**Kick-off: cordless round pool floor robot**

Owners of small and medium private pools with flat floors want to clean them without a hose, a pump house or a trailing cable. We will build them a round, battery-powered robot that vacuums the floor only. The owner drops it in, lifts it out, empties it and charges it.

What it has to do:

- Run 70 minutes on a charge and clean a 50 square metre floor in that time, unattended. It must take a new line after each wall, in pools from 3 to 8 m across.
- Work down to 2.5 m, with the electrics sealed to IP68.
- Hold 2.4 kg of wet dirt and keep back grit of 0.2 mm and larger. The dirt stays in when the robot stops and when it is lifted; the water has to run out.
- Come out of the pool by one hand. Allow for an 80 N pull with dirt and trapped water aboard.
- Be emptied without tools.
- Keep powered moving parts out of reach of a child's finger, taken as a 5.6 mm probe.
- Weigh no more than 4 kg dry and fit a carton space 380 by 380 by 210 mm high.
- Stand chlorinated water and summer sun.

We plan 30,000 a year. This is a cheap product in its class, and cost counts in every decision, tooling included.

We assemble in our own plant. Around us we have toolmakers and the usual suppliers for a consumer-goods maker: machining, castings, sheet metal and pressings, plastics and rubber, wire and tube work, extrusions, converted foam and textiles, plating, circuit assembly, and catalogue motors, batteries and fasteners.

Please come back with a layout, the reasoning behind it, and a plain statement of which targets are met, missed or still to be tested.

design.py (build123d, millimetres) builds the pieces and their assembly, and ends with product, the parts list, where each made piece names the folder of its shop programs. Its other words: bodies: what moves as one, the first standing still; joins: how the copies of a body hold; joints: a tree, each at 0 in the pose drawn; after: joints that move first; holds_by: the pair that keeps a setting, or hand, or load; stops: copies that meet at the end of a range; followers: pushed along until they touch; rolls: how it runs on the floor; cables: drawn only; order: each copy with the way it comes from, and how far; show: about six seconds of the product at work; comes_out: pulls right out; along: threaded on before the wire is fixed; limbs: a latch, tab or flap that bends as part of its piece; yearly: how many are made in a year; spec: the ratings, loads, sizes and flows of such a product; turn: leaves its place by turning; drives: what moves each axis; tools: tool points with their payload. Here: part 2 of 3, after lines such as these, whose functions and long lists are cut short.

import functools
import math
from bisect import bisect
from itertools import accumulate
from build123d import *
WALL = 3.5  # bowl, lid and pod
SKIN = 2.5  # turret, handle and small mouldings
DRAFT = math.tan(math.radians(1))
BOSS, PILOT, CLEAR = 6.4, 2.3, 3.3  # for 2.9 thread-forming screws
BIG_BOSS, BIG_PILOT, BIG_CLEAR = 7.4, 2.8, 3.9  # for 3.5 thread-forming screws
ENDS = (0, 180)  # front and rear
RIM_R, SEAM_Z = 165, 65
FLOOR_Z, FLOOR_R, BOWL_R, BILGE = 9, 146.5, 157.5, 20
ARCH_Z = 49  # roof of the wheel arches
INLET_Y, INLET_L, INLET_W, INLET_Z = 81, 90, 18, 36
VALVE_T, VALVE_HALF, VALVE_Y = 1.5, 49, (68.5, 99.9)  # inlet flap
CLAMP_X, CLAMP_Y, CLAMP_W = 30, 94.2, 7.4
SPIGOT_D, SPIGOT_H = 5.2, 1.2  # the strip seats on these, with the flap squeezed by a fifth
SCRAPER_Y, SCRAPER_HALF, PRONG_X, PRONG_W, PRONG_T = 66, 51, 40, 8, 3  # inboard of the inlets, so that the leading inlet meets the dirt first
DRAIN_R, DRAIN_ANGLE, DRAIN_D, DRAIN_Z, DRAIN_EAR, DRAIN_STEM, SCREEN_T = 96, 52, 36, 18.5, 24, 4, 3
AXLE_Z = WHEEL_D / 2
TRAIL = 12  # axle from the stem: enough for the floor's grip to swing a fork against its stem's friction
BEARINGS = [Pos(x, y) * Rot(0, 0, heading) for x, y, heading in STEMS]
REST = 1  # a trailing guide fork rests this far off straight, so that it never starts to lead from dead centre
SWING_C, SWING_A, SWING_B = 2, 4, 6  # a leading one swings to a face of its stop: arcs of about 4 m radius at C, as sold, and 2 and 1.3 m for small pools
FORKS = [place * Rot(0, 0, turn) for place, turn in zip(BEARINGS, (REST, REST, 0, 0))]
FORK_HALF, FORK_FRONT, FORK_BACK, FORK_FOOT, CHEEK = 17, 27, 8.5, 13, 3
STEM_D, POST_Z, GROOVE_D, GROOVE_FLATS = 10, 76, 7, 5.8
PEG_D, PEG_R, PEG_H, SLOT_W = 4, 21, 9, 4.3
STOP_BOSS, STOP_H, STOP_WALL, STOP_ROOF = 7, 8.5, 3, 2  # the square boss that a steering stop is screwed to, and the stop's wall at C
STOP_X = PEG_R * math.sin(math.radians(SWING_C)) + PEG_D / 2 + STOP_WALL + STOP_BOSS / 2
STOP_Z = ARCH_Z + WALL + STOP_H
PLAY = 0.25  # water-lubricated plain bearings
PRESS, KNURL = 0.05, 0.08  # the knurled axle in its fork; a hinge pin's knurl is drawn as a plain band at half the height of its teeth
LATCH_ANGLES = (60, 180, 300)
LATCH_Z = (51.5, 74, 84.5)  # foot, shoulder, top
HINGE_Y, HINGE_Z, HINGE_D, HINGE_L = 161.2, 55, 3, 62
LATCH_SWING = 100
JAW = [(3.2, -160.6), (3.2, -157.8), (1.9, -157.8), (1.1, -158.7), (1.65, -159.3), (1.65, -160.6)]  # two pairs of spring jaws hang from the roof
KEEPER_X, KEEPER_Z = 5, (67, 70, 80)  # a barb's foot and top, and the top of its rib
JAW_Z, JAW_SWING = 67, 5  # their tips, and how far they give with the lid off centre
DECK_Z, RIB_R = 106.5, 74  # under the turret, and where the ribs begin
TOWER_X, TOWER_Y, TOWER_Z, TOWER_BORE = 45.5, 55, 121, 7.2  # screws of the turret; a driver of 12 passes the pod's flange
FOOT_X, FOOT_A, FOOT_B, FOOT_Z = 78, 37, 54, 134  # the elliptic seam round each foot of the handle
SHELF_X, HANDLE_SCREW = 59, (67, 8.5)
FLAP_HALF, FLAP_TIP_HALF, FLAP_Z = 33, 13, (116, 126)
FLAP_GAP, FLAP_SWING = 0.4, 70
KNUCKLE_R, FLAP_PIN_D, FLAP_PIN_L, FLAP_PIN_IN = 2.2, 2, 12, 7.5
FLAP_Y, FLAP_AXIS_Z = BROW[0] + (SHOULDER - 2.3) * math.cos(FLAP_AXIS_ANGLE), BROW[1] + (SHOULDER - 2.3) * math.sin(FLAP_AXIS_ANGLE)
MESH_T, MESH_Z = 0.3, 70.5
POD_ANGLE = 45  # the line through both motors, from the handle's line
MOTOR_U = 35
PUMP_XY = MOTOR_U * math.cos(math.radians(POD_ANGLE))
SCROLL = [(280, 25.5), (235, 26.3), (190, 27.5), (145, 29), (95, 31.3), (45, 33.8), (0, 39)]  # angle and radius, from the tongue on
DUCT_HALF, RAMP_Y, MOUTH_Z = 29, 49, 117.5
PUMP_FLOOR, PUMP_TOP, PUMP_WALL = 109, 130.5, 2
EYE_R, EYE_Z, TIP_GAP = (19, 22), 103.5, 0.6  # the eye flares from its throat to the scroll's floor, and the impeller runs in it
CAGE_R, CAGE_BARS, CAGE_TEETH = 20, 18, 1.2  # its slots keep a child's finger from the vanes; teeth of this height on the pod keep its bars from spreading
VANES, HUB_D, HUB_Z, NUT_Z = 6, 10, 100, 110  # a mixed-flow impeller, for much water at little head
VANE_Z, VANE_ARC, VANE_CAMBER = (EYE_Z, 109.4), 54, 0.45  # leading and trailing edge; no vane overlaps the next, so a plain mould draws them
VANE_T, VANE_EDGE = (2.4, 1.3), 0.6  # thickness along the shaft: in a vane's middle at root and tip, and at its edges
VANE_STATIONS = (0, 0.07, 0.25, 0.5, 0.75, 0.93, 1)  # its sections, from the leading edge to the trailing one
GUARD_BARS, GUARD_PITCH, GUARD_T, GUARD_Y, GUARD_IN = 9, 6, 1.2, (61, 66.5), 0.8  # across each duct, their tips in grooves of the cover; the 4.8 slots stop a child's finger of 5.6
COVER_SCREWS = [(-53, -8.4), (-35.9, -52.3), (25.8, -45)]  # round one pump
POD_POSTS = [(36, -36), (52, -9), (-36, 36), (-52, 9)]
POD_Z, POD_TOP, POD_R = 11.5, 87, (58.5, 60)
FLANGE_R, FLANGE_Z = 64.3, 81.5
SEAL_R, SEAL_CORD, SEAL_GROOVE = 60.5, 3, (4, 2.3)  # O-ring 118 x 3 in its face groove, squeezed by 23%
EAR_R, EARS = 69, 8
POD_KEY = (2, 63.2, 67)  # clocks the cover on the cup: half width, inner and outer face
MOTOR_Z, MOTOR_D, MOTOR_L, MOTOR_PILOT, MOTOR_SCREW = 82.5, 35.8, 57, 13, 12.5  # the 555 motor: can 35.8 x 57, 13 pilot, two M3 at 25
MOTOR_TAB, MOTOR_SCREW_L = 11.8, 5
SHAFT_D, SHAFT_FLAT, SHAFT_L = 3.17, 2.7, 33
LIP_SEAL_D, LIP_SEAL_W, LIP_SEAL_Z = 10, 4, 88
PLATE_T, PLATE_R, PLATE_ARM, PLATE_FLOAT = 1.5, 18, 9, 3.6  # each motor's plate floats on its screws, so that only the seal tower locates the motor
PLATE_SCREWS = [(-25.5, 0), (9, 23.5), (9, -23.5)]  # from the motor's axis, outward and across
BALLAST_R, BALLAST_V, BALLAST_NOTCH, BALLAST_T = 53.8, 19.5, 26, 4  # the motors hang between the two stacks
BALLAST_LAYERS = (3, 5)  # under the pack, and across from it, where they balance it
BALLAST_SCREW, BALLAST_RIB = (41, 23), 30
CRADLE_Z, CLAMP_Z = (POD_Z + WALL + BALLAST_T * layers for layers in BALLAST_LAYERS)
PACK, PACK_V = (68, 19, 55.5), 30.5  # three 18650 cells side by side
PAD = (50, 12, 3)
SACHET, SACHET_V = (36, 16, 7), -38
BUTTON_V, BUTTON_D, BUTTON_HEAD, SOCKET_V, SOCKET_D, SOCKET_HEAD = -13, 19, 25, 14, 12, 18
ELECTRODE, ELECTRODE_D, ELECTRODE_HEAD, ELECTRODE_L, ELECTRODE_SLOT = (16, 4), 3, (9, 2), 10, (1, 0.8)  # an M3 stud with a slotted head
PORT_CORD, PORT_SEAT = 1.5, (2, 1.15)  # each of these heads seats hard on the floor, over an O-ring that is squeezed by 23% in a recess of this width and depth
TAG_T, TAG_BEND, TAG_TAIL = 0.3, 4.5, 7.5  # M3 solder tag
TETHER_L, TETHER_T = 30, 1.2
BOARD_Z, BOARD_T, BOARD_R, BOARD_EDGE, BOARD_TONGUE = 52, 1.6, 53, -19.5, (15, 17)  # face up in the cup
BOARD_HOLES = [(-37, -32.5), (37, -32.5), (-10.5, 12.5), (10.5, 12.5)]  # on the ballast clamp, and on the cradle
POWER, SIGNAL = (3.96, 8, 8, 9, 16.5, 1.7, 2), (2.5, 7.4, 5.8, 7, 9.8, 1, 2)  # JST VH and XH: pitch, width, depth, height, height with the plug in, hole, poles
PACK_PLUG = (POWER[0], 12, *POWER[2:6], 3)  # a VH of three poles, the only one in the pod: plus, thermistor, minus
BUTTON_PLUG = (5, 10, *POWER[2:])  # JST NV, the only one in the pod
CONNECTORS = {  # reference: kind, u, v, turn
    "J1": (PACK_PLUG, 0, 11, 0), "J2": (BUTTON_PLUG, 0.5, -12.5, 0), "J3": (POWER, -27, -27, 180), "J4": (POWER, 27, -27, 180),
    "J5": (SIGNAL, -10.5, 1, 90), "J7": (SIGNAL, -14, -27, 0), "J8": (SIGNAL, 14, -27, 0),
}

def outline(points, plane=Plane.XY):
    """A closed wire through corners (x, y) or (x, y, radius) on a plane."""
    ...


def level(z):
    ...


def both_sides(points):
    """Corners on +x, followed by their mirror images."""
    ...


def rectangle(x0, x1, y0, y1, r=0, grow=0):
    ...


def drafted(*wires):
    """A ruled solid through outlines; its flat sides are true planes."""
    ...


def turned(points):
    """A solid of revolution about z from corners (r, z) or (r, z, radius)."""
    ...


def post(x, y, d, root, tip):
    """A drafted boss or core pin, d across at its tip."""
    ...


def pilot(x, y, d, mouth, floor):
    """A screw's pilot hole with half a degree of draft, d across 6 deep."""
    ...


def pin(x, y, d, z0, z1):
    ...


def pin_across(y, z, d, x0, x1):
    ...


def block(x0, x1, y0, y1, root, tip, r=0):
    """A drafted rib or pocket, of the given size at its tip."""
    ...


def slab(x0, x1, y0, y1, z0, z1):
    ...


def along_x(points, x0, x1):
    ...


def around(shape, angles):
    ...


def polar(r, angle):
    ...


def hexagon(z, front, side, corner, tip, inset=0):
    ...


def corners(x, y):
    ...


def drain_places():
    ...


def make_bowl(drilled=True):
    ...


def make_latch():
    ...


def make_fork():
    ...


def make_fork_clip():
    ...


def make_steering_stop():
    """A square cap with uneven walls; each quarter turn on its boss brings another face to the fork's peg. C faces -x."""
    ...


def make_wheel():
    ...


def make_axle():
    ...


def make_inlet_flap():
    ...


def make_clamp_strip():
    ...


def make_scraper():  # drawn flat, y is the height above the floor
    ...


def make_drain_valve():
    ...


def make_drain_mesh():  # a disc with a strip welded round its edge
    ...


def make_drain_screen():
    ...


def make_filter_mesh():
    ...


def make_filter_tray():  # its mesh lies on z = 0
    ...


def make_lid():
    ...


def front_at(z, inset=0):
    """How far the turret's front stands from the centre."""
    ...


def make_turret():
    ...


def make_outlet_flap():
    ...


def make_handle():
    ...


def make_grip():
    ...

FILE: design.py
# ---------------------------------------------------------------- pumps


def chamber(z, grow):
    """The front pump's scroll and duct; the impeller turns clockwise from above."""
    at = lambda r, angle: Vector(*polar(r + grow, angle), z) - Vector(PUMP_XY, PUMP_XY)
    tongue, half = SCROLL[0][0] - 5.3 * grow, DUCT_HALF + grow
    scroll = [at(SCROLL[0][1], tongue), *[at(r, angle) for angle, r in SCROLL[1:]], Vector(half, -63 + 0.2 * grow, z)]
    duct = [scroll[-1], Vector(half, -85, z), Vector(-half, -85, z), Vector(-half, -63 + 0.3 * grow, z), at(SCROLL[0][1] + 0.9, tongue + 0.5), scroll[0]]
    return Wire([Edge.make_spline(scroll), *Wire.make_polygon(duct, close=False).edges()])


def ramp(top):
    """All that lies under a duct's floor, which lifts the jet; top is its height at the mouth."""
    rise = (MOUTH_Z - PUMP_FLOOR) / (front_at(MOUTH_Z, SKIN) - RAMP_Y)
    z = PUMP_FLOOR + top - MOUTH_Z
    return along_x([(-RAMP_Y + 10, z - 10 * rise), (-90, z + (90 - RAMP_Y) * rise), (-90, DECK_Z - 8), (-RAMP_Y + 10, DECK_Z - 8)], -40, 40)


def past_mouths():
    """All that lies beyond the seats of the outlet flaps."""
    low, high = DECK_Z - 2, FLAP_AXIS_Z - 4
    return around(along_x([(-front_at(low, SKIN + 0.1), low), (-front_at(high, SKIN + 0.1), high), (-95, high), (-95, low)], -50, 50), ENDS)


def cover_screws():
    return [(s * x, s * y) for s in (1, -1) for x, y in COVER_SCREWS]


def under_ramp(grow):
    half = DUCT_HALF - 8 + grow
    return ramp(MOUTH_Z - SKIN + grow) & drafted(*[outline(both_sides([(half + 7.8 + more, -88), (half + 7.8 + more, -64), (half - 3 + more, -RAMP_Y - 1 + grow)]), level(z)) for z, more in ((DECK_Z - 1, 0), (PUMP_TOP, -0.5))])


def guard_places():
    return [(k - (GUARD_BARS - 1) / 2) * GUARD_PITCH for k in range(GUARD_BARS)]


def eye(gap):
    """The passage from cage to scroll, set in from its wall."""
    throat, mouth = (r - gap for r in EYE_R)
    return turned([(0, HUB_Z), (throat + 0.3, HUB_Z), (throat + 0.3, EYE_Z - 1), (throat, EYE_Z), (mouth, PUMP_FLOOR), (mouth, NUT_Z), (0, NUT_Z)])


def make_pump_casing():
    with BuildPart() as casing:
        extrude(Face(hexagon(DECK_Z, 47, 54, 8, 16)), PUMP_FLOOR - DECK_Z, dir=(0, 0, 1))
        add(around(drafted(chamber(DECK_Z, PUMP_WALL + 0.3), chamber(PUMP_TOP, PUMP_WALL - 0.1)), ENDS))
        add([post(x, y, BOSS - 0.2, DECK_Z, PUMP_TOP) for x, y in cover_screws()])
        add(around(drafted(chamber(PUMP_FLOOR, -0.35), chamber(PUMP_TOP + 1, 0.05)).cut(ramp(MOUTH_Z)), ENDS), mode=Mode.SUBTRACT)
        with PolarLocations(0, 2):
            add([block(x - GUARD_T / 2, x + GUARD_T / 2, -GUARD_Y[1], -GUARD_Y[0], PUMP_FLOOR + 2, PUMP_TOP + GUARD_IN, 0.4) for x in guard_places()])
        add(around(under_ramp(0), ENDS), mode=Mode.SUBTRACT)
        add(past_mouths(), mode=Mode.SUBTRACT)
        with Locations((PUMP_XY, PUMP_XY), (-PUMP_XY, -PUMP_XY)):  # barred intakes, which stand on the pod
            add(post(0, 0, 2 * CAGE_R + 3.5, DECK_Z + 1, DECK_Z - WALL))
            add(eye(0), mode=Mode.SUBTRACT)
            add(around(block(CAGE_R - 0.35, CAGE_R + 1.35, -0.8, 0.8, DECK_Z - WALL + 0.5, POD_TOP + WALL), range(15, 360, 360 // CAGE_BARS)))
        add([tool for x, y in cover_screws() for tool in (pilot(x, y, PILOT, PUMP_TOP, PUMP_TOP - 10), post(x, y, 2.6, DECK_Z - 1, PUMP_TOP - 12))], mode=Mode.SUBTRACT)
        add([pin(x, y, BIG_CLEAR, DECK_Z - 1, PUMP_FLOOR + 1) for x, y in POD_POSTS], mode=Mode.SUBTRACT)
    return casing.part


def make_pump_cover():
    top = PUMP_TOP + PUMP_WALL
    with BuildPart() as cover:
        with BuildSketch(level(PUMP_TOP)):
            add(around(Face(chamber(0, PUMP_WALL)), ENDS))
            Rectangle(26, 2 * PUMP_XY)  # ties the two halves
            with Locations(*cover_screws()):
                Circle(BOSS / 2 + 0.3)
            with Locations((0, -FLAP_Y + 2), (0, FLAP_Y - 2)):
                RectangleRounded(2 * FLAP_HALF + 11, 9, 2)
            Rectangle(2 * RIM_R, 2 * front_at(top, SKIN + 0.1), mode=Mode.INTERSECT)
        extrude(amount=PUMP_WALL)
        lip = Solid.extrude(Face(chamber(PUMP_TOP - 1.5, -0.25)), (0, 0, 2)).cut(Solid.extrude(Face(chamber(PUMP_TOP - 2, -1.45)), (0, 0, 3)), slab(-60, 60, -90, -PUMP_XY - 15, PUMP_TOP - 3, top))
        add(around(lip, ENDS))  # centres it in the scrolls
        with GridLocations(2 * FLAP_HALF + 6.5, 2 * FLAP_Y - 1.2, 2, 2):  # pads that shut the seats of the flaps' pins
            add(block(-1.8, 1.8, -1.3, 1.3, top - 0.5, FLAP_AXIS_Z - (FLAP_PIN_D + PLAY) / 2))
        add([block(x - 0.7, x + 0.7, -RAMP_Y, RAMP_Y, top - 0.5, top + 3.5) for x in (-10, 10)])
        with PolarLocations(0, 2):  # grooves, which keep the guard's bars from spreading
            for x in guard_places():
                mouth, floor = (rectangle(x - GUARD_T / 2, x + GUARD_T / 2, -GUARD_Y[1], -GUARD_Y[0], 0, play) for play in (0.4, 0.1))
                add(drafted(outline(mouth, level(PUMP_TOP - 0.1)), outline(floor, level(PUMP_TOP + GUARD_IN + 0.1))), mode=Mode.SUBTRACT)
        add([pin(x, y, CLEAR, PUMP_TOP - 0.1, top + 1) for x, y in cover_screws()], mode=Mode.SUBTRACT)
    return cover.part


def vane_height(s):
    """The middle of a vane at a station; it steepens toward the trailing edge."""
    return VANE_Z[0] + (VANE_Z[1] - VANE_Z[0]) * s * (1 - VANE_CAMBER + VANE_CAMBER * s)


def vane_thickness(s):
    """At root and tip; it rounds off toward both edges."""
    return [VANE_EDGE + (t - VANE_EDGE) * 2 * math.sqrt(s * (1 - s)) for t in VANE_T]


def vane(s):
    """A vane's radial section at a station; turning clockwise from above, it lifts the water. Its foot drafts the hub under it."""
    z, low, hub, outer = vane_height(s), VANE_Z[0] - 0.7, HUB_D / 2, EYE_R[1]
    root, tip = vane_thickness(s)
    foot = [(hub - 0.5, low), (hub + 0.2, low), (hub + 0.2 + DRAFT * (z - low), z - root / 2)]
    return outline([*foot, (outer, z - tip / 2), (outer, z + tip / 2), (hub - 0.5, z + root / 2)], Plane.XZ).rotate(Axis.Z, VANE_ARC * s)


def shaft_flat(z0, z1, play=0):
    return slab(SHAFT_FLAT - SHAFT_D / 2 + play, SHAFT_D, -SHAFT_D, SHAFT_D, z0, z1)


def make_impeller():
    with BuildPart() as impeller:
        add(around(Solid.make_loft([vane(s) for s in VANE_STATIONS]), range(0, 360, 360 // VANES)))
        add(eye(TIP_GAP), mode=Mode.INTERSECT)
        add(turned([(0, HUB_Z), (3.8, HUB_Z), (HUB_D / 2, VANE_Z[0] - 1), (HUB_D / 2 - 0.1, NUT_Z), (0, NUT_Z)]))
        add(pin(0, 0, SHAFT_D + 0.04, HUB_Z - 1, NUT_Z + 1).cut(shaft_flat(HUB_Z - 2, NUT_Z + 2, 0.02)), mode=Mode.SUBTRACT)
    return impeller.part


# ---------------------------------------------------------------- pod

POD_EARS = [polar(EAR_R, (k + 0.5) * 360 / EARS) for k in range(EARS)]
MOTORS = [(-MOTOR_U, 0), (MOTOR_U, 0)]
ELECTRODES = [(-ELECTRODE[0], ELECTRODE[1]), ELECTRODE]
PORTS = [(0, BUTTON_V, BUTTON_D), (0, SOCKET_V, SOCKET_D), *[(u, v, ELECTRODE_D) for u, v in ELECTRODES]]
PLATES = [Pos(u, v) * Rot(0, 0, turn) for (u, v), turn in zip(MOTORS, (180, 0))]
ELECTRODE_PITCH, ELECTRODE_THREAD = 0.5, WALL - 1  # the thread begins inside the floor


def electrode_profile(thread_d):
    """Its head's underside lies on z = 0; the stud points up into the pod."""
    (r, high), shank, end = (ELECTRODE_HEAD[0] / 2, ELECTRODE_HEAD[1]), ELECTRODE_D / 2, thread_d / 2
    step = [(shank, ELECTRODE_THREAD - 0.4), (end, ELECTRODE_THREAD)] if end < shank else []
    return [(0, -high), (r - 0.6, -high), (r, 0.6 - high), (r, 0), (shank, 0), *step, (end, ELECTRODE_L - 0.2), (end - 0.2, ELECTRODE_L), (0, ELECTRODE_L)]


def make_electrode():
    (d, high), (wide, deep) = ELECTRODE_HEAD, ELECTRODE_SLOT
    with BuildPart() as electrode:
        add(turned(electrode_profile(ELECTRODE_D)))
        add(slab(-d, d, -wide / 2, wide / 2, -high - 1, deep - high), mode=Mode.SUBTRACT)
    return electrode.part


def make_pod_cup():
    floor, (wide, deep) = POD_Z + WALL, SEAL_GROOVE
    with BuildPart() as cup:
        add(turned([(0, POD_Z), (POD_R[0], POD_Z, 3), (POD_R[1], FLANGE_Z), (FLANGE_R - 0.1, FLANGE_Z), (FLANGE_R, POD_TOP),
                    (SEAL_R + wide / 2, POD_TOP), (SEAL_R + wide / 2, POD_TOP - deep), (SEAL_R - wide / 2, POD_TOP - deep), (SEAL_R - wide / 2, POD_TOP),
                    (POD_R[1] - WALL + 0.1, POD_TOP), (POD_R[0] - WALL, floor, 1), (0, floor)]))
        with PolarLocations(0, EARS, 180 / EARS):
            add([post(EAR_R, 0, BIG_BOSS, POD_TOP, POD_TOP - 12), block(FLANGE_R - 0.8, EAR_R, -3, 3, POD_TOP, FLANGE_Z)])
            add(pilot(EAR_R, 0, BIG_PILOT, POD_TOP, POD_TOP - 13), mode=Mode.SUBTRACT)
        half, inner, outer = POD_KEY
        add([block(-half, half, -outer, -inner, POD_TOP, tip) for tip in (FLANGE_Z, POD_TOP + 3)])
        for (u, v), top in zip(corners(*BALLAST_SCREW), (CRADLE_Z, CRADLE_Z, CLAMP_Z, CLAMP_Z)):
            add(post(u, v, BIG_BOSS - 0.4, floor - 1, top))
            add(pilot(u, v, BIG_PILOT, top, floor), mode=Mode.SUBTRACT)
        for side, top in zip(ENDS, (CRADLE_Z, CLAMP_Z)):  # ribs hold each stack of ballast against its bosses
            add(around(block(-1, 1, BALLAST_R + 0.4, POD_R[0] - WALL / 2, floor - 0.5, top - 1), (side - BALLAST_RIB, side + BALLAST_RIB)))
        with Locations((TETHER_L, SOCKET_V)):  # blind, for the screw of the cap's tether
            add(post(0, 0, BOSS, floor - 1, POD_Z + 8))
            add(pilot(0, 0, PILOT, POD_Z, POD_Z + 6.2), mode=Mode.SUBTRACT)
        add([pin(u, v, d + 2 * PORT_SEAT[0], POD_Z - 1, POD_Z + PORT_SEAT[1]) for u, v, d in PORTS], mode=Mode.SUBTRACT)
        add([pin(u, v, ELECTRODE_D + 0.2, POD_Z - 1, floor + 1) for u, v in ELECTRODES], mode=Mode.SUBTRACT)
        add(pin(0, BUTTON_V, BUTTON_D + 0.2, POD_Z - 1, floor + 1), mode=Mode.SUBTRACT)
        add(pin(0, SOCKET_V, SOCKET_D + 0.2, POD_Z - 1, floor + 1) & slab(-10, 10, SOCKET_V - 5.6, SOCKET_V + 5.6, 0, floor + 2), mode=Mode.SUBTRACT)  # two flats key the socket
    return cup.part


def make_pod_cover():
    top, plate, seals = POD_TOP + WALL, MOTOR_Z + PLATE_T, LIP_SEAL_Z + 2 * LIP_SEAL_W
    with BuildPart() as cover:
        with BuildSketch(level(POD_TOP)):
            Circle(FLANGE_R)
            with PolarLocations(EAR_R - 3, EARS, 180 / EARS):
                SlotCenterToCenter(6, BIG_BOSS + 1)
        extrude(amount=WALL)
        bore = POD_R[1] - WALL - 0.2
        add(turned([(bore - 2, POD_TOP + 1), (bore - 1.8, plate), (bore - 0.7, plate), (bore, plate + 1.2), (bore, POD_TOP + 1)]))  # spigot
        with Locations(*MOTORS):  # seal towers, which centre the motors
            add([post(0, 0, MOTOR_PILOT + 4, POD_TOP + 1, plate), post(0, 0, LIP_SEAL_D + 5, top - 1, seals + 2)])
            r = MOTOR_PILOT / 2 + 0.05
            add(turned([(0, plate - 1), (r + 1.4, plate - 1), (r, plate + 0.4), (r, LIP_SEAL_Z - 0.4), (LIP_SEAL_D / 2 + 0.3, LIP_SEAL_Z - 0.4), (LIP_SEAL_D / 2, LIP_SEAL_Z + 0.4),
                        (LIP_SEAL_D / 2, seals), (2.5, seals), (2.5, seals + 3), (0, seals + 3)]), mode=Mode.SUBTRACT)
            step = math.pi / CAGE_BARS  # teeth midway between the intakes' bars, with 0.1 play at the bars' feet
            half = (CAGE_R - 0.35) * math.tan(step) - 0.8 / math.cos(step) - 0.1
            tooth = drafted(*[outline(rectangle(CAGE_R - 0.35, CAGE_R + 1, -half, half, 0, -rise / 4), level(top + rise)) for rise in (-0.4, CAGE_TEETH)])
            add(around(tooth, range(0, 360, 360 // CAGE_BARS)))
        with Locations(*[place * Pos(x, y) for place in PLATES for x, y in PLATE_SCREWS]):  # blind: no screw pierces the cover
            add(post(0, 0, BOSS, POD_TOP + 1, plate))
            add(post(0, 0, BOSS - 0.4, top - 1, top + 5.5))
            add(pilot(0, 0, PILOT, plate, top + 3.3), mode=Mode.SUBTRACT)
        with Locations(*[Rot(0, 0, -POD_ANGLE) * Pos(x, y) for x, y in POD_POSTS]):  # the pod hangs on these
            add(post(0, 0, BIG_BOSS, top - 1, DECK_Z - WALL))
            add(pilot(0, 0, BIG_PILOT, DECK_Z - WALL, top), mode=Mode.SUBTRACT)
        add([pin(u, v, BIG_CLEAR, POD_TOP - 1, top + 1) for u, v in POD_EARS], mode=Mode.SUBTRACT)
        half, inner, outer = POD_KEY
        add(block(-half - 0.2, half + 0.2, -outer, 0.2 - inner, top + 1, POD_TOP - 0.1), mode=Mode.SUBTRACT)
    return cover.part


def make_motor_plate():
    with BuildPart() as plate:
        with BuildSketch() as plan:
            Circle(PLATE_R)
            for point in PLATE_SCREWS:
                SlotCenterPoint(Vector(point) / 2, point, PLATE_ARM)
            fillet([p for p in plan.vertices() if abs(math.hypot(p.X, p.Y) - PLATE_R) < 0.01 and p.Y], 3)
            Circle(MOTOR_PILOT / 2 + 0.1, mode=Mode.SUBTRACT)
            with GridLocations(2 * MOTOR_SCREW, 0, 2, 1):
                Circle(3.4 / 2, mode=Mode.SUBTRACT)
            with Locations(*PLATE_SCREWS):
                Circle(PLATE_FLOAT / 2, mode=Mode.SUBTRACT)
        extrude(amount=PLATE_T)
    return plate.part


def make_ballast_plate():
    u, v = BALLAST_SCREW
    with BuildPart() as plate:
        with BuildSketch() as plan:
            Circle(BALLAST_R)
            split(bisect_by=Plane.ZX.offset(BALLAST_V))
            Circle(BALLAST_NOTCH, mode=Mode.SUBTRACT)
            for s in (1, -1):  # notches, by which the floor's bosses locate it
                add(Face(outline([(s * (u - 4), 0), (s * (u + 16), 0), (s * (u + 16), v + 4), (s * (u - 4), v + 4, 3.9)])), mode=Mode.SUBTRACT)
            fillet([p for p in plan.vertices() if abs(math.hypot(p.X, p.Y) - BALLAST_R) < 0.01 or abs(p.Y - BALLAST_V) < 0.01], BALLAST_T / 2)
        extrude(amount=BALLAST_T)
    return plate.part


def pocket_plate(size, v, high, notch):
    """A plate that clamps one stack of ballast, with a walled pocket on it."""
    (u, w), edge = (size[0] / 2 + 0.3, size[1] / 2 + 0.3), MOTOR_D / 2 + 0.7
    with BuildPart() as plate:
        with BuildSketch() as plan:
            Circle(BALLAST_R + 0.6)
            split(bisect_by=Plane.ZX.offset(edge))
            if notch:
                Circle(notch, mode=Mode.SUBTRACT)
            fillet(plan.vertices(), 1.5)
            with Locations(*corners(*BALLAST_SCREW)[:2]):
                Circle(BIG_CLEAR / 2, mode=Mode.SUBTRACT)
        extrude(amount=SKIN)
        add(block(-u - 1.7, u + 1.7, v - w - 1.7, v + w + 1.7, SKIN - 0.5, high, 3.2))
        add(block(-u, u, v - w, v + w, high + 1, SKIN, 1.2), mode=Mode.SUBTRACT)
    return plate.part


def make_cradle():
    high, top = 16, BOARD_Z - CRADLE_Z
    with BuildPart() as cradle:
        add(pocket_plate(PACK, PACK_V, high, 0))
        for u, v in BOARD_HOLES[2:]:  # posts for the board's tongue, each on a web and cored from below
            add([post(u, v, BOSS - 0.4, 0, top), block(u - 0.9, u + 0.9, v, PACK_V - PACK[1] / 2 - 1, 0, high)])
            add([pilot(u, v, PILOT, top, top - 10), post(u, v, 3, -1, top - 12)], mode=Mode.SUBTRACT)
    return cradle.part


def make_ballast_clamp():
    top = BOARD_Z - CLAMP_Z
    with BuildPart() as clamp:
        add(pocket_plate(SACHET, -SACHET_V, SKIN + SACHET[2], BALLAST_NOTCH))
        with Locations(*[(-u, -v) for u, v in BOARD_HOLES[:2]]):  # posts for the board
            add(post(0, 0, BOSS - 0.4, SKIN - 0.5, top))
            add(pilot(0, 0, PILOT, top, SKIN), mode=Mode.SUBTRACT)
    return clamp.part


def make_battery_pad():
    with BuildPart() as pad:
        with BuildSketch():
            RectangleRounded(*PAD[:2], 2)
        extrude(amount=PAD[2])
    return pad.part


def board_plan():
    u, v = BOARD_TONGUE
    with BuildSketch() as plan:
        Circle(BOARD_R)
        split(bisect_by=Plane.XZ.offset(-BOARD_EDGE))
        with Locations((0, (v + BOARD_EDGE - 1) / 2)):
            Rectangle(2 * u, v - BOARD_EDGE + 1)
        fillet(plan.vertices(), 2)
    return plan.sketch


def poles(kind):
    """Where a connector's poles lie along its row."""
    return [(k - (kind[6] - 1) / 2) * kind[0] for k in range(kind[6])]


def make_controller():
    with BuildPart() as board:
        with BuildSketch():
            add(board_plan())
            with Locations(*BOARD_HOLES):
                Circle(3.2 / 2, mode=Mode.SUBTRACT)
            for kind, u, v, turn in CONNECTORS.values():
                with Locations((u, v)):
                    with Locations(*[polar(x, turn) for x in poles(kind)]):
                        Circle(kind[5] / 2, mode=Mode.SUBTRACT)
        extrude(amount=BOARD_T)
    return board.part


def make_port_cap():
    r, top = SOCKET_HEAD / 2, 2
    with BuildPart() as cap:  # plugs the mouth of the 5.5 x 2.5 socket and grips its flange, squeezed by an eighth and a fifth
        add(turned([(0, -1.8), (r + 1.3, -1.8, 1), (r + 1.3, top), (r, top), (r - 0.3, top - 0.4), (r - 0.3, 0), (3.4, 0), (3.4, 3.5), (2.7, 4.5), (1.6, 4.5), (1.6, 0), (0, 0)]))
        with BuildSketch(level(-1.8)):
            with Locations((0, r + 2)):
                SlotCenterToCenter(6, 6, rotation=90)  # pull tab
        extrude(amount=TETHER_T)
        with BuildSketch(level(top - TETHER_T)):  # tether and eye
            add(Face(outline(rectangle(r + 0.5, TETHER_L, -2, 2))))
            with Locations((TETHER_L, 0)):
                Circle(4)
                Circle(1.5, mode=Mode.SUBTRACT)
        extrude(amount=TETHER_T)
    return cap.part


# ---------------------------------------------------------------- bought parts


def make_screw(d, length):
    """Pan-head thread-forming screw."""
    r, h = 0.945 * d, 0.83 * d
    with BuildPart() as screw:
        add(turned([(0, -length), (0.1 * d, -length), (d / 2, 0.8 * d - length), (d / 2, 0), (r, 0), (r, 0.55 * h), (0.62 * r, h), (0, h)]))
        add([slab(-0.45 * d, 0.45 * d, -0.1 * d, 0.1 * d, 0.3 * h, h), slab(-0.1 * d, 0.1 * d, -0.45 * d, 0.45 * d, 0.3 * h, h)], mode=Mode.SUBTRACT)
    return screw.part


def make_motor_screw():
    with BuildPart() as screw:
        add(turned([(0, -MOTOR_SCREW_L), (1.15, -MOTOR_SCREW_L), (1.5, 0.35 - MOTOR_SCREW_L), (1.5, 0), (2.8, 0), (2.8, 1.1), (1.6, 2.4), (0, 2.4)]))
    return screw.part


def make_lock_nut():
    with BuildPart() as nut:
        with BuildSketch():
            RegularPolygon(5.5 / 2, 6, major_radius=False)
        extrude(amount=2.4)
        add(turned([(0, 2), (2.6, 2), (2.6, 3.4), (2.2, 4), (0, 4)]))
        Hole(3 / 2)
    return nut.part


def make_hinge_pin(d, length, knurl):
    """knurl: where its band begins and ends."""
    with BuildPart() as hinge_pin:
        add(turned([(0, 0), (0.4 * d, 0), (d / 2, 0.1 * d), (d / 2, length - 0.1 * d), (0.4 * d, length), (0, length)]))
        add(pin(0, 0, d + KNURL, *knurl))
    return hinge_pin.part


def make_o_ring(bore, cord):
    with BuildPart() as ring:
        Torus((bore + cord) / 2, cord / 2)
    return ring.part


def make_lip_seal():
    """Drawn free: its rubber coat is 0.2 over the bore, and its lip 0.3 under the shaft."""
    r, big, w = SHAFT_D / 2 - 0.15, LIP_SEAL_D / 2 + 0.1, LIP_SEAL_W
    with BuildPart() as seal:
        add(turned([(r + 0.9, 0), (big - 0.3, 0), (big, 0.4), (big, w - 0.4), (big - 0.3, w), (big - 0.9, w), (big - 1, 1.1), (r + 1.3, 1.1), (r + 1.4, w - 0.3), (r + 0.8, w - 0.3), (r, 0.7 * w), (r + 0.8, 1.1)]))
    return seal.part


def make_motor():
    with BuildPart() as motor:
        add(turned([(0, -MOTOR_L - 3), (MOTOR_PILOT / 2, -MOTOR_L - 3), (MOTOR_PILOT / 2, -MOTOR_L), (MOTOR_D / 2 - 0.5, -MOTOR_L), (MOTOR_D / 2 - 0.5, 7 - MOTOR_L), (MOTOR_D / 2, 7 - MOTOR_L),
                    (MOTOR_D / 2, 0, 0.9), (MOTOR_PILOT / 2, 0), (MOTOR_PILOT / 2, 4.5, 0.5), (0, 4.5)]))
        add([slab(x - 0.2, x + 0.2, -1.8, 1.8, -MOTOR_L - 6, -MOTOR_L) for x in (-MOTOR_TAB, MOTOR_TAB)])
        add([pin(0, 0, SHAFT_D + 0.04, -MOTOR_L + 0.9, 5), *[pin(x, 0, 3, -6, 1) for x in (-MOTOR_SCREW, MOTOR_SCREW)]], mode=Mode.SUBTRACT)
    return motor.part


def make_motor_shaft():
    thread = NUT_Z - MOTOR_Z - 1.5
    with BuildPart() as shaft:
        add(turned([(0, -MOTOR_L + 1), (SHAFT_D / 2, -MOTOR_L + 1), (SHAFT_D / 2, thread), (1.5, thread), (1.5, SHAFT_L - 0.3), (1.2, SHAFT_L), (0, SHAFT_L)]))
        add(shaft_flat(HUB_Z - MOTOR_Z, SHAFT_L + 1), mode=Mode.SUBTRACT)
    return shaft.part


def make_pack():
    with BuildPart() as pack:
        add(along_x(rectangle(-PACK[1] / 2, PACK[1] / 2, 0, PACK[2], 4), -PACK[0] / 2, PACK[0] / 2))
        fillet(pack.faces().filter_by(Axis.X).edges(), 1.5)
    return pack.part


def make_sachet():
    with BuildPart() as sachet:
        Box(*SACHET, align=(Align.CENTER, Align.CENTER, Align.MIN))
        fillet(sachet.edges(), 2)
    return sachet.part


def make_solder_tag():
    with BuildPart() as tag:
        with BuildSketch():
            Circle(5.5 / 2)
            Rectangle(TAG_BEND, 3, align=(Align.MIN, Align.CENTER))
            Circle(3.2 / 2, mode=Mode.SUBTRACT)
        extrude(amount=TAG_T)
        add(along_x(both_sides([(1.5, 0), (1.5, TAG_TAIL, 1.4)]), TAG_BEND - TAG_T / 2, TAG_BEND + TAG_T / 2))
        add(pin_across(0, TAG_TAIL - 1.5, 1.4, TAG_BEND - 1, TAG_BEND + 1), mode=Mode.SUBTRACT)
    return tag.part


def make_panel_nut(d, flats, high):
    with BuildPart() as nut:
        with BuildSketch():
            RegularPolygon(flats / 2, 6, major_radius=False)
            Circle(d / 2, mode=Mode.SUBTRACT)
        extrude(amount=high)
    return nut.part


BUTTON_TABS, BUTTON_DEEP, BUTTON_TRAVEL = [(-2.5, 3.5), (2.5, 3.5), (-4.5, -1.5), (-1.5, -5)], 33, 2.5
SOCKET_TAGS, SOCKET_DEEP = [(0, 0), (-3.5, 0)], 18.5


def make_switch():
    """Its head's underside lies on z = 0; the barrel points up into the pod."""
    r, head = BUTTON_D / 2, BUTTON_HEAD / 2
    with BuildPart() as switch:
        add(turned([(7.1, -2), (head - 0.8, -2), (head, -1.2), (head, 0), (r, 0), (r, 15), (r - 1, 15), (r - 1, BUTTON_DEEP - 7), (0, BUTTON_DEEP - 7), (0, 0.6 + BUTTON_TRAVEL), (7.1, 0.6 + BUTTON_TRAVEL)]))
        add([slab(x - 0.25, x + 0.25, y - 1.4, y + 1.4, BUTTON_DEEP - 8, BUTTON_DEEP) for x, y in BUTTON_TABS])
    return switch.part


def make_button():
    with BuildPart() as button:
        add(turned([(0, -2.3), (7, -2.3, 0.3), (7, 0.5), (0, 0.5)]))
    return button.part


def make_charge_socket():
    with BuildPart() as socket:
        add(pin(0, 0, SOCKET_D, 0, 14) & slab(-10, 10, -5.5, 5.5, 0, 14))
        r, head = SOCKET_D / 2, SOCKET_HEAD / 2
        add(turned([(0, -2), (head - 0.5, -2), (head, -1.5), (head, 0), (r, 0), (r, 1), (0, 1)]))  # flange, and a round neck for the O-ring
        add(turned([(0, -3), (3.15, -3), (3.15, 8), (1.2, 8), (1.2, -0.5), (0, -1)]), mode=Mode.SUBTRACT)
        add([slab(x - 0.2, x + 0.2, y - 1.1, y + 1.1, 13, SOCKET_DEEP) for x, y in SOCKET_TAGS])
    return socket.part


def plug_shape(kind, grow):
    _, wide, deep, _, high, *_ = kind
    x, y = wide / 2 - 0.8 + grow, deep / 2 - 0.8 + grow
    return slab(-x, x, -y, y, 1.8, high).fuse(slab(-0.8 - grow, 0.8 + grow, 0, deep / 2, 3, high))


def make_board_socket(kind):
    _, wide, deep, high, _, hole, _ = kind
    with BuildPart() as socket:
        add(slab(-wide / 2, wide / 2, -deep / 2, deep / 2, 0, high))
        add([pin(x, 0, hole - 0.2, -3.4, 1) for x in poles(kind)])
        add(plug_shape(kind, 0.05), mode=Mode.SUBTRACT)
    return socket.part


def make_plug(kind):
    with BuildPart() as plug:
        add(plug_shape(kind, 0))
        add([pin(x, 0, 0.6 * kind[0], kind[4] - 2, kind[4] + 1) for x in poles(kind)], mode=Mode.SUBTRACT)
    return plug.part


# ---------------------------------------------------------------- assembly

POD = Rot(0, 0, POD_ANGLE)
FLIP = Rot(0, 180, 0)
BOARD = POD * Pos(0, 0, BOARD_Z)
AXLES = [fork * Pos(0, -TRAIL, AXLE_Z) * Rot(0, 90, 0) for fork in FORKS]
PUMPS = [POD * Pos(u, v) for u, v in MOTORS]  # front, rear
STOPS = [place * Pos(STOP_X, -PEG_R, STOP_Z) for place in BEARINGS[:2]]
PACK_Z, SACHET_Z = CRADLE_Z + SKIN, CLAMP_Z + SKIN
RING_Z = POD_Z + PORT_SEAT[1] / 2


def on_board(reference):
    _, u, v, turn = CONNECTORS[reference]
    return BOARD * Pos(u, v, BOARD_T) * Rot(0, 0, turn)


def plugs(kind):
    return [on_board(reference) for reference, place in CONNECTORS.items() if place[0] == kind]


if __name__ == "__main__":
    latch, fork, clip, wheel, axle, flap = make_latch(), make_fork(), make_fork_clip(), make_wheel(), make_axle(), make_outlet_flap()
    inlet_flap, strip, scraper, valve, screen, drain_mesh = make_inlet_flap(), make_clamp_strip(), make_scraper(), make_drain_valve(), make_drain_screen(), make_drain_mesh()
    motor, shaft, lip_seal, impeller, lock_nut, motor_screw = make_motor(), make_motor_shaft(), make_lip_seal(), make_impeller(), make_lock_nut(), make_motor_screw()
    stop, motor_plate, ballast, electrode, electrode_ring, tag = make_steering_stop(), make_motor_plate(), make_ballast_plate(), make_electrode(), make_o_ring(ELECTRODE_D, PORT_CORD), make_solder_tag()
    latch_pin, flap_pin = make_hinge_pin(HINGE_D, HINGE_L, (HINGE_L - 3, HINGE_L - 0.5)), make_hinge_pin(FLAP_PIN_D, FLAP_PIN_L, (1, FLAP_PIN_IN - 1))
    short_screw, clamp_screw, pod_screw, long_screw = make_screw(2.9, 9.5), make_screw(2.9, 13), make_screw(3.5, 13), make_screw(3.5, 16)
    power_socket, power_plug, signal_socket, signal_plug = make_board_socket(POWER), make_plug(POWER), make_board_socket(SIGNAL), make_plug(SIGNAL)
    assembly = Compound(children=[
        make_bowl(),  # Bowl-1
        *[Rot(0, 0, a) * latch for a in LATCH_ANGLES],  # Latch
        *[Rot(0, 0, a) * Pos(-HINGE_L / 2, -HINGE_Y, HINGE_Z) * Rot(0, 90, 0) * latch_pin for a in LATCH_ANGLES],  # Latch pin
        *[place * fork for place in FORKS],  # Fork
        *[place * Pos(0, 0, POST_Z + PLAY + 0.05) * clip for place in FORKS],  # Fork clip
        *[place * stop for place in STOPS],  # Steering stop
        *[place * Pos(0, 0, STOP_ROOF) * short_screw for place in STOPS],  # Stop screw
        *[place * wheel for place in AXLES],  # Wheel
        *[place * Pos(0, 0, FORK_HALF) * axle for place in AXLES],  # Axle
        *[Rot(0, 0, a) * Pos(0, 0, INLET_Z) * inlet_flap for a in ENDS],  # Inlet flap
        *[Rot(0, 0, a) * Pos(0, -CLAMP_Y, INLET_Z + SPIGOT_H) * strip for a in ENDS],  # Clamp strip
        *[Pos(x, y, INLET_Z + SPIGOT_H + WALL) * clamp_screw for x, y in corners(CLAMP_X, -CLAMP_Y)],  # Clamp screw
        *[Rot(0, 0, a) * Pos(0, -SCRAPER_Y) * Rot(90, 0, 0) * scraper for a in ENDS],  # Scraper
        *[place * Pos(0, 0, FLOOR_Z) * valve for place in drain_places()],  # Drain valve
        *[place * Pos(0, 0, DRAIN_Z + SCREEN_T / 2) * screen for place in drain_places()],  # Drain screen
        *[place * Pos(0, 0, DRAIN_Z + SCREEN_T / 2) * drain_mesh for place in drain_places()],  # Drain mesh
        *[place * Pos(x, 0, DRAIN_Z + SCREEN_T) * short_screw for place in drain_places() for x in (-DRAIN_EAR, DRAIN_EAR)],  # Drain screw
        Pos(0, 0, MESH_Z) * make_filter_tray(),  # Filter tray-1
        Pos(0, 0, MESH_Z) * make_filter_mesh(),  # Filter mesh-1
        make_lid(),  # Lid-1
        make_turret(),  # Turret-1
        make_handle(),  # Handle-1
        make_grip(),  # Grip-1
        *[Pos(x, y, FOOT_Z - SKIN) * FLIP * long_screw for x, y in corners(*HANDLE_SCREW)],  # Handle screw
        *[Pos(x, y, TOWER_Z - SKIN) * FLIP * long_screw for x, y in corners(TOWER_X, TOWER_Y)],  # Turret screw
        *[Rot(0, 0, a) * flap for a in ENDS],  # Outlet flap
        *[Rot(0, 0, a) * Pos(s * (FLAP_HALF - FLAP_PIN_IN), -FLAP_Y, FLAP_AXIS_Z) * Rot(0, s * 90, 0) * flap_pin for a in ENDS for s in (1, -1)],  # Flap pin
        make_pump_casing(),  # Pump casing-1
        *[Pos(x, y, PUMP_FLOOR) * long_screw for x, y in POD_POSTS],  # Post screw
        make_pump_cover(),  # Pump cover-1
        *[Pos(x, y, PUMP_TOP + PUMP_WALL) * short_screw for x, y in cover_screws()],  # Pump screw
        *[place * impeller for place in PUMPS],  # Impeller
        *[place * Pos(0, 0, NUT_Z) * lock_nut for place in PUMPS],  # Impeller nut

        *[place * Pos(0, 0, MOTOR_Z) * motor for place in PUMPS],  # Motor
        *[place * Pos(0, 0, MOTOR_Z) * shaft for place in PUMPS],  # Motor shaft
        *[place * Pos(x, 0, MOTOR_Z + PLATE_T) * motor_screw for place in PUMPS for x in (-MOTOR_SCREW, MOTOR_SCREW)],  # Motor screw
        *[place * Pos(0, 0, LIP_SEAL_Z + k * LIP_SEAL_W) * lip_seal for k in (1, 0) for place in PUMPS],  # Shaft seal
        *[POD * place * Pos(0, 0, MOTOR_Z) * motor_plate for place in PLATES],  # Motor plate
        *[POD * place * Pos(x, y, MOTOR_Z) * FLIP * short_screw for place in PLATES for x, y in PLATE_SCREWS],  # Plate screw
        POD * make_pod_cover(),  # Pod cover-1
        *[POD * Pos(u, v, POD_TOP + WALL) * pod_screw for u, v in POD_EARS],  # Pod screw
        Pos(0, 0, POD_TOP - SEAL_GROOVE[1] + SEAL_CORD / 2) * make_o_ring(2 * SEAL_R - SEAL_CORD, SEAL_CORD),  # O-ring-1
        POD * make_pod_cup(),  # Pod cup-1
        *[POD * Pos(u, v, POD_Z) * electrode for u, v in ELECTRODES],  # Electrode
        *[POD * Pos(u, v, RING_Z) * electrode_ring for u, v in ELECTRODES],  # Electrode seal
        *[POD * Pos(u, v, POD_Z + WALL) * Rot(0, 0, a) * tag for (u, v), a in zip(ELECTRODES, ENDS)],  # Solder tag
        *[POD * Pos(u, v, POD_Z + WALL + TAG_T) * lock_nut for u, v in ELECTRODES],  # Electrode nut
        *[POD * Rot(0, 0, a) * Pos(0, 0, POD_Z + WALL + k * BALLAST_T) * ballast for a, layers in zip(ENDS, BALLAST_LAYERS) for k in range(layers)],  # Ballast plate
        POD * Pos(0, 0, CRADLE_Z) * make_cradle(),  # Cradle-1
        POD * Rot(0, 0, 180) * Pos(0, 0, CLAMP_Z) * make_ballast_clamp(),  # Ballast clamp-1
        *[POD * Pos(u, v, PACK_Z if v > 0 else SACHET_Z) * pod_screw for u, v in corners(*BALLAST_SCREW)],  # Ballast screw
        POD * Pos(0, PACK_V, PACK_Z) * make_pack(),  # Battery pack-1
        POD * Pos(0, PACK_V, PACK_Z + PACK[2]) * make_battery_pad(),  # Battery pad-1
        POD * Pos(0, SACHET_V, SACHET_Z) * make_sachet(),  # Desiccant-1
        BOARD * make_controller(),  # Controller-1
        *[BOARD * Pos(u, v, BOARD_T) * short_screw for u, v in BOARD_HOLES],  # Board screw
        on_board("J1") * make_board_socket(PACK_PLUG),  # Pack socket-1
        on_board("J1") * make_plug(PACK_PLUG),  # Pack plug-1
        on_board("J2") * make_board_socket(BUTTON_PLUG),  # Button socket-1
        on_board("J2") * make_plug(BUTTON_PLUG),  # Button plug-1
        *[place * power_socket for place in plugs(POWER)],  # Power socket
        *[place * power_plug for place in plugs(POWER)],  # Power plug
        *[place * signal_socket for place in plugs(SIGNAL)],  # Signal socket
        *[place * signal_plug for place in plugs(SIGNAL)],  # Signal plug
        POD * Pos(0, BUTTON_V, POD_Z) * make_switch(),  # Switch-1
        POD * Pos(0, BUTTON_V, POD_Z) * make_button(),  # Button-1
        POD * Pos(0, BUTTON_V, RING_Z) * make_o_ring(BUTTON_D, PORT_CORD),  # Switch gasket-1
        POD * Pos(0, BUTTON_V, POD_Z + WALL) * make_panel_nut(BUTTON_D, 22, 3),  # Switch nut-1
        POD * Pos(0, SOCKET_V, POD_Z) * make_charge_socket(),  # Charge socket-1
        POD * Pos(0, SOCKET_V, RING_Z) * make_o_ring(SOCKET_D, PORT_CORD),  # Socket gasket-1
        POD * Pos(0, SOCKET_V, POD_Z + WALL) * make_panel_nut(SOCKET_D, 14, 4),  # Socket nut-1
        POD * Pos(0, SOCKET_V, POD_Z - 2) * make_port_cap(),  # Port cap-1
        POD * Pos(TETHER_L, SOCKET_V, POD_Z - 0.8 * TETHER_T) * FLIP * make_screw(2.9, 6.5),  # Tether screw-1
    ])


# ---------------------------------------------------------------- product


def copies(name, *numbers):
    return [f"{name}-{k}" for k in (numbers if len(numbers) > 1 else range(1, numbers[0] + 1))]


def xyz(place, *point):
    return [round(v, 3) for v in (place * Pos(*point)).position]


def way(place, *direction):
    return [round(v, 4) for v in ((place * Pos(*direction)).position - place.position).normalized()]


def made(name, material, finish, *threads):
    return {name: {"folder": name.lower().replace(" ", "_"), "material": material, "finish": finish, **({"threads": list(threads)} if threads else {})}}


def bought(name, what, material, finish, grams, *threads):
    return {name: {"bought": what, "material": material, "finish": finish, "grams": grams, **({"threads": list(threads)} if threads else {})}}


def stainless(name, what):
    return {name: {"bought": what, "material": "stainless steel 316", "finish": "stainless steel"}}


def o_ring(name, bore, cord):
    return {name: {"bought": f"ORING {bore:g}x{cord:g}", "material": "rubber EPDM", "finish": "black rubber"}}


def thread(male, d, pitch, z0, z1, x=0):
    return {"male": male, "d": d, "pitch": pitch, "from": [x, 0, z0], "to": [x, 0, z1]}


def put(names, direction=None, travel=40):
    return {"put": names if isinstance(names, list) else [names], **({"from": direction, "travel": travel} if direction else {})}


def lead(d, colour, *marks, riser, to):
    """A wire in the pod's frame from a terminal, through marks of (point, direction), up past the board's edge at riser, and in an arch down into a pole of a plug."""
    reference, pole = to
    kind, u, v, turn = CONNECTORS[reference]
    du, dv = polar(poles(kind)[pole - 1], turn)
    mouth = Vector(u + du, v + dv, BOARD_Z + BOARD_T + kind[4])
    if riser:
        top = Vector(*riser, mouth.Z + 1)
        span = Vector(mouth.X - top.X, mouth.Y - top.Y)
        marks = [*marks, ((*riser, BOARD_Z - 1), UP), (top, UP), (top + span / 2 + Vector(0, 0, span.length / 2), span)]
    marks = [*marks, (mouth + Vector(0, 0, 1), DOWN), (mouth - Vector(0, 0, 1), DOWN)]
    return {"d": d, "finish": f"{colour} plastic", "through": [["head", xyz(POD, *p), way(POD, *t)] for p, t in marks]}


def motor_leads(s, reference):
    """Red leads from the plus tab to pole 1; both motors stand the same way round."""
    tab = MOTOR_Z - MOTOR_L - 4.5
    at = lambda point, direction: ((s * point[0], *point[1:]), (s * direction[0], *direction[1:]))
    outer = [at((MOTOR_U + MOTOR_TAB, -1.8, tab), (-0.4, -1, 0)), at((MOTOR_U + 1, -14, tab), (-1, -0.4, 0)), at((24, -17.2, tab + 11), UP)], (s * 24, -17.2)
    inner = [at((MOTOR_U - MOTOR_TAB, -1.8, tab), OUT), at((21.5, -9, tab), (-0.25, -1, 0)), at((20.5, -17.2, tab + 9), UP)], (s * 20.5, -17.2)
    return [lead(1.8, colour, *marks, riser=riser, to=(reference, pole)) for colour, (marks, riser), pole in zip(("red", "black"), (outer, inner)[::s], (1, 2))]


UP, DOWN, OUT, LEFT, RIGHT = [0, 0, 1], [0, 0, -1], [0, -1, 0], [-1, 0, 0], [1, 0, 0]
BLACK, GREY, BLUE, WHITE = "#1c1d22 plastic", "#555764 plastic", "#0a84f0 plastic", "#e6e6e2 plastic"
MOTOR = "brushed DC motor 555, 12 V 25 W, 3600 rpm, ball bearing, stainless shaft with flat and M3 tip"
SWITCH = "submersible push button M19, 25 mm flange for an O-ring, latching, 5 A, lit 12 V, potted, IP68"
SOCKET = "submersible DC charging socket 5.5 x 2.5, M12, 18 mm flange for an O-ring, 24 V 5 A, potted, IP68"
VH, XH = "JST VH 2-pole connector, 3.96 pitch, 10 A", "JST XH 2-pole connector, 2.5 pitch, 3 A"
VH3, NV = "JST VH 3-pole connector, 3.96 pitch, 10 A", "JST NV 2-pole connector, 5 pitch, 10 A"
WHEELS, SIDES = ["front wheel", "rear wheel", "right wheel", "left wheel"], ["front", "rear"]
LATCHES = ["right latch", "rear latch", "left latch"]
OPEN = {name: LATCH_SWING for name in LATCHES}
JAWS = [(f"{name} jaw {n}", f"Latch-{k}", Rot(0, 0, a), x, s) for k, (name, a) in enumerate(zip(LATCHES, LATCH_ANGLES), 1)
        for n, (x, s) in enumerate([(x, s) for x in (KEEPER_X, -KEEPER_X) for s in (1, -1)], 1)]
JAW_ROOT, VALVE_ROOT = LATCH_Z[2] - SKIN - 3, CLAMP_W / 2 - CLAMP_Y + 1.2
BOARD_SOCKETS = ["Pack socket-1", "Button socket-1", *copies("Power socket", 2), *copies("Signal socket", 3)]
LIFT, SWING = 100, SWING_C - REST
PACK_FACE, TAB_Z, TAG_Z = PACK_V - PACK[1] / 2, POD_Z + BUTTON_DEEP - 2, POD_Z + SOCKET_DEEP
TABS = [(u, BUTTON_V + v, TAB_Z) for u, v in BUTTON_TABS]
EYES = [(u - math.copysign(TAG_BEND, u), v, POD_Z + WALL + TAG_TAIL - 0.5) for u, v in ELECTRODES]

product = {
    "name": "Cordless round pool floor robot",
    "yearly": 30000,
    "pieces": {
        **made("Bowl", "ASA", BLACK), **made("Lid", "ASA", GREY), **made("Turret", "ASA", BLACK), **made("Handle", "ASA", BLACK), **made("Grip", "ASA", BLACK),
        **made("Outlet flap", "ASA", BLUE), **made("Latch", "acetal (POM)", BLACK), **made("Fork", "acetal (POM)", BLACK), **made("Fork clip", "acetal (POM)", WHITE),
        **made("Steering stop", "acetal (POM)", WHITE), **made("Wheel", "acetal (POM)", BLACK), **made("Axle", "stainless steel 316", "stainless steel"),
        **made("Inlet flap", "silicone", "grey rubber"), **made("Clamp strip", "ASA", BLACK), **made("Scraper", "TPE", "black rubber"),
        **made("Drain valve", "silicone", "grey rubber"), **made("Drain screen", "PP", WHITE), **made("Drain mesh", "fabric", "#b9c4cc fabric"),
        **made("Filter tray", "PP", WHITE), **made("Filter mesh", "fabric", "#b9c4cc fabric"),  # woven polyester, 180 micron
        **made("Pump casing", "ABS", "#8a8d93 plastic"), **made("Pump cover", "ABS", "#8a8d93 plastic"), **made("Impeller", "PP-GF30", "#e2d9b0 plastic"),
        **made("Pod cup", "PC-ABS", WHITE), **made("Pod cover", "PBT-GF30", WHITE),
        **made("Electrode", "stainless steel 316", "stainless steel", thread(True, ELECTRODE_D, ELECTRODE_PITCH, ELECTRODE_THREAD, ELECTRODE_L)),
        **made("Motor plate", "galvanised steel DX51D", "zinc steel"), **made("Ballast plate", "mild steel S235", "zinc steel"),
        **made("Cradle", "ABS V0", BLACK), **made("Ballast clamp", "ABS", BLACK), **made("Battery pad", "foam", "dark grey foam"),
        **made("Controller", "FR4", "green"), **made("Port cap", "silicone", "black rubber"),
        **bought("Motor", MOTOR, "steel", "zinc steel", 208, *[thread(False, 3, 0.5, 0, -4.5, x) for x in (-MOTOR_SCREW, MOTOR_SCREW)]),
        **bought("Motor shaft", MOTOR, "stainless steel 316", "stainless steel", 5, thread(True, 3, 0.5, NUT_Z - MOTOR_Z - 1.5, SHAFT_L)),
        **bought("Shaft seal", "rotary shaft seal 3.17 x 10 x 4, NBR, greased", "rubber NBR", "black rubber", 0.5),
        **o_ring("O-ring", 2 * SEAL_R - SEAL_CORD, SEAL_CORD), **o_ring("Switch gasket", BUTTON_D, PORT_CORD), **o_ring("Socket gasket", SOCKET_D, PORT_CORD), **o_ring("Electrode seal", ELECTRODE_D, PORT_CORD),
        **bought("Solder tag", "solder tag M3, tail bent up 90 deg", "brass, tinned", "tinned", 0.1),
        **bought("Battery pack", "lithium-ion battery pack 3S1P 18650, 10.8 V 3500 mAh, with protection board, balancer and thermistor", "PVC", "#2f6fc4 plastic", 160),
        **bought("Desiccant", "silica gel sachet 3 g, self-adhesive", "card", "white", 3),
        **bought("Switch", SWITCH, "stainless steel 316", "stainless steel", 19, thread(True, BUTTON_D, 1, 0, 15)),
        **bought("Button", SWITCH, "stainless steel 316", "stainless steel", 3),
        **bought("Switch nut", "panel nut M19 x 1", "brass", "nickel", 3.4, thread(False, BUTTON_D, 1, 0, 3)),
        **bought("Charge socket", SOCKET, "PA6-GF30", BLACK, 2.6, thread(True, SOCKET_D, 1, 0, 14)),
        **bought("Socket nut", "panel nut M12 x 1", "brass", "nickel", 2, thread(False, SOCKET_D, 1, 0, 4)),
        **bought("Pack socket", VH3, "PA6", WHITE, 0.9), **bought("Pack plug", VH3, "PA6", WHITE, 1),
        **bought("Button socket", NV, "PA6", WHITE, 0.7), **bought("Button plug", NV, "PA6", WHITE, 0.8),
        **bought("Power socket", VH, "PA6", WHITE, 0.6), **bought("Power plug", VH, "PA6", WHITE, 0.7),
        **bought("Signal socket", XH, "PA6", WHITE, 0.2), **bought("Signal plug", XH, "PA6", WHITE, 0.2),
        **stainless("Latch pin", f"knurled hinge pin {HINGE_D} x {HINGE_L}, A4"), **stainless("Flap pin", f"knurled hinge pin {FLAP_PIN_D} x {FLAP_PIN_L}, A4"),
        **stainless("Impeller nut", "ISO10511 M3"),  # run down until it touches: its insert holds it, and the flat carries the torque
        **stainless("Electrode nut", "ISO10511 M3"),
        **stainless("Motor screw", f"ISO7045 M3x{MOTOR_SCREW_L}"),  # with a locking patch
        **stainless("Drain screw", "TAPPING 2.9x9.5"), **stainless("Pump screw", "TAPPING 2.9x9.5"), **stainless("Plate screw", "TAPPING 2.9x9.5"), **stainless("Board screw", "TAPPING 2.9x9.5"),
        **stainless("Stop screw", "TAPPING 2.9x9.5"), **stainless("Tether screw", "TAPPING 2.9x6.5"), **stainless("Clamp screw", "TAPPING 2.9x13"),
        **stainless("Handle screw", "TAPPING 3.5x16"), **stainless("Turret screw", "TAPPING 3.5x16"),
        **stainless("Pod screw", "TAPPING 3.5x13"), **stainless("Ballast screw", "TAPPING 3.5x13"), **stainless("Post screw", "TAPPING 3.5x16"),
    },
    "bodies": {
        "bowl": ["Bowl-1"],
        "filter": ["Filter tray-1", "Filter mesh-1"],
        "head": [
            *[f"{name}-1" for name in ("Lid", "Turret", "Handle", "Grip", "Pump casing", "Pump cover", "Pod cover", "O-ring", "Pod cup", "Cradle", "Ballast clamp", "Battery pack", "Battery pad",
                                       "Desiccant", "Controller", "Switch", "Switch gasket", "Switch nut", "Charge socket", "Socket gasket", "Socket nut", "Port cap", "Tether screw",
                                       "Pack socket", "Pack plug", "Button socket", "Button plug")],
            *[copy for name in ("Motor", "Motor plate", "Electrode", "Electrode seal", "Solder tag", "Electrode nut") for copy in copies(name, 2)],
            *[copy for name in ("Handle screw", "Turret screw", "Post screw", "Motor screw", "Shaft seal", "Ballast screw", "Board screw") for copy in copies(name, 4)],
            *copies("Power socket", 2), *copies("Power plug", 2), *copies("Signal socket", 3), *copies("Signal plug", 3),
            *copies("Pump screw", 6), *copies("Plate screw", 6), *copies("Pod screw", EARS), *copies("Ballast plate", sum(BALLAST_LAYERS)),
        ],
        "button": ["Button-1"],
        **{name: [f"Latch-{k}"] for k, name in enumerate(LATCHES, 1)},
        **{name: [f"Wheel-{k}"] for k, name in enumerate(WHEELS, 1)},
        **{f"{side} fork": [f"Fork-{k}", f"Fork clip-{k}", f"Axle-{k}"] for k, side in enumerate(SIDES, 1)},
        **{f"{side} pump": [f"Motor shaft-{k}", f"Impeller-{k}", f"Impeller nut-{k}"] for k, side in enumerate(SIDES, 1)},
        **{f"{side} outlet": [f"Outlet flap-{k}", *copies("Flap pin", 2 * k - 1, 2 * k)] for k, side in enumerate(SIDES, 1)},
    },
    "joins": [
        *[[f"Latch pin-{k}", "Bowl-1", "press"] for k in (1, 2, 3)],
        *[join for k in (1, 2, 3, 4) for join in (
            [f"Axle-{k}", f"Fork-{k}", "press"], [f"Fork clip-{k}", f"Fork-{k}", "snap"], [f"Flap pin-{k}", f"Outlet flap-{(k + 1) // 2}", "press"], [f"Shaft seal-{k}", "Pod cover-1", "press"])],
        *[[socket, "Controller-1", "solder"] for socket in BOARD_SOCKETS],
        *[join for k in (1, 2) for join in (
            [f"Scraper-{k}", "Bowl-1", "snap"], [f"Drain valve-{k}", "Bowl-1", "snap"], [f"Drain screen-{k}", f"Drain mesh-{k}", "overmould"])],
        ["Filter tray-1", "Filter mesh-1", "overmould"], ["Port cap-1", "Charge socket-1", "press"], ["Battery pad-1", "Battery pack-1", "glue"], ["Desiccant-1", "Ballast clamp-1", "glue"],
    ],
    "joints": [
        *[{"name": name, "type": "hinge", "on": "bowl", "moves": name, "at": xyz(Rot(0, 0, a), 0, -HINGE_Y, HINGE_Z), "axis": way(Rot(0, 0, a), 1, 0, 0), "range": [0, LATCH_SWING], "holds_by": [f"Latch-{k}", "Lid-1"]}
          for k, (name, a) in enumerate(zip(LATCHES, LATCH_ANGLES), 1)],
        {"name": "lid", "type": "slide", "on": "bowl", "moves": "head", "at": [0, 0, SEAM_Z], "axis": UP, "range": [0, LIFT], "after": OPEN, "comes_out": True, "holds_by": "hand"},
        {"name": "filter", "type": "slide", "on": "bowl", "moves": "filter", "at": [0, 0, SEAM_Z], "axis": UP, "range": [0, 20], "after": {**OPEN, "lid": LIFT}, "comes_out": True, "holds_by": "hand"},
        {"name": "button", "type": "slide", "on": "head", "moves": "button", "at": xyz(POD, 0, BUTTON_V, POD_Z), "axis": UP, "range": [0, BUTTON_TRAVEL], "holds_by": ["Button-1", "Switch-1"]},  # latches a little short of its full stroke
        *[{"name": f"{side} pump", "type": "hinge", "on": "head", "moves": f"{side} pump", "at": xyz(place, 0, 0, MOTOR_Z), "axis": DOWN} for side, place in zip(SIDES, PUMPS)],
        *[{"name": f"{side} outlet", "type": "hinge", "on": "head", "moves": f"{side} outlet", "at": xyz(Rot(0, 0, a), 0, -FLAP_Y, FLAP_AXIS_Z), "axis": way(Rot(0, 0, a), -1, 0, 0), "range": [0, FLAP_SWING], "holds_by": "load"}
          for side, a in zip(SIDES, ENDS)],
        *[{"name": f"{side} steering", "type": "hinge", "on": "bowl", "moves": f"{side} fork", "at": xyz(place, 0, 0, ARCH_Z), "axis": UP, "range": [0, SWING]}
          for side, place in zip(SIDES, FORKS)],  # from REST to face C of the stop; the other guide wheel's slight scrub swings the leading fork, and its own draws the trailing one back
        *[{"name": name, "type": "hinge", "on": on, "moves": name, "at": xyz(place, 0, 0, 0), "axis": way(place, 0, 0, -1 if name == "rear wheel" else 1)} for name, on, place in zip(WHEELS, ("front fork", "rear fork", "bowl", "bowl"), AXLES)],
    ],
    "limbs": [
        *[{"name": f"{side} inlet", "of": f"Inlet flap-{k}", "box": [[-VALVE_HALF - 1, VALVE_ROOT, -1], [VALVE_HALF + 1, 1 - VALVE_Y[0], VALVE_T + 1]],
           "at": xyz(Rot(0, 0, a), 0, VALVE_ROOT, INLET_Z + VALVE_T / 2), "axis": way(Rot(0, 0, a), 1, 0, 0), "range": [0, 60]} for k, (side, a) in enumerate(zip(SIDES, ENDS), 1)],
        *[{"name": name, "of": copy, "box": [[x + min(0.5 * s, 4 * s), JAW[0][1] - 0.15, JAW_Z - 1], [x + max(0.5 * s, 4 * s), JAW[1][1] + 0.2, JAW_ROOT]],
           "at": xyz(place, x + 2.3 * s, JAW[3][1], JAW_ROOT), "axis": way(place, 0, -s, 0), "range": [0, JAW_SWING]} for name, copy, place, x, s in JAWS],
    ],
    "followers": [{"joint": name, "between": [copy, "Lid-1"], "toward": -1} for name, copy, *_ in JAWS],
    "stops": [stop for k, side in enumerate(SIDES, 1) for stop in (
        {"joint": f"{side} outlet", "at": 0, "between": [f"Outlet flap-{k}", "Pump casing-1"]}, {"joint": f"{side} outlet", "at": FLAP_SWING, "between": [f"Outlet flap-{k}", "Pump cover-1"]},
        {"joint": f"{side} steering", "at": 0, "between": [f"Fork-{k}", "Bowl-1"]}, {"joint": f"{side} steering", "at": SWING, "between": [f"Fork-{k}", f"Steering stop-{k}"]})]
    + [{"joint": name, "at": LATCH_SWING, "between": [f"Latch-{k}", "Bowl-1"]} for k, name in enumerate(LATCHES, 1)],
    "drives": [{"joint": f"{side} pump", "by": [f"Motor-{k}", f"Motor shaft-{k}"], "rated": 0.048, "peak": 0.11, "speed": 20400, "brake": False} for k, side in enumerate(SIDES, 1)],  # at 2.25 A, and at the controller's limit of 5 A
    "tools": [{"on": "Bowl-1", "at": [0, -INLET_Y, FLOOR_Z], "payload_kg": 2.4}],  # the front inlet, and a bowl full of wet dirt
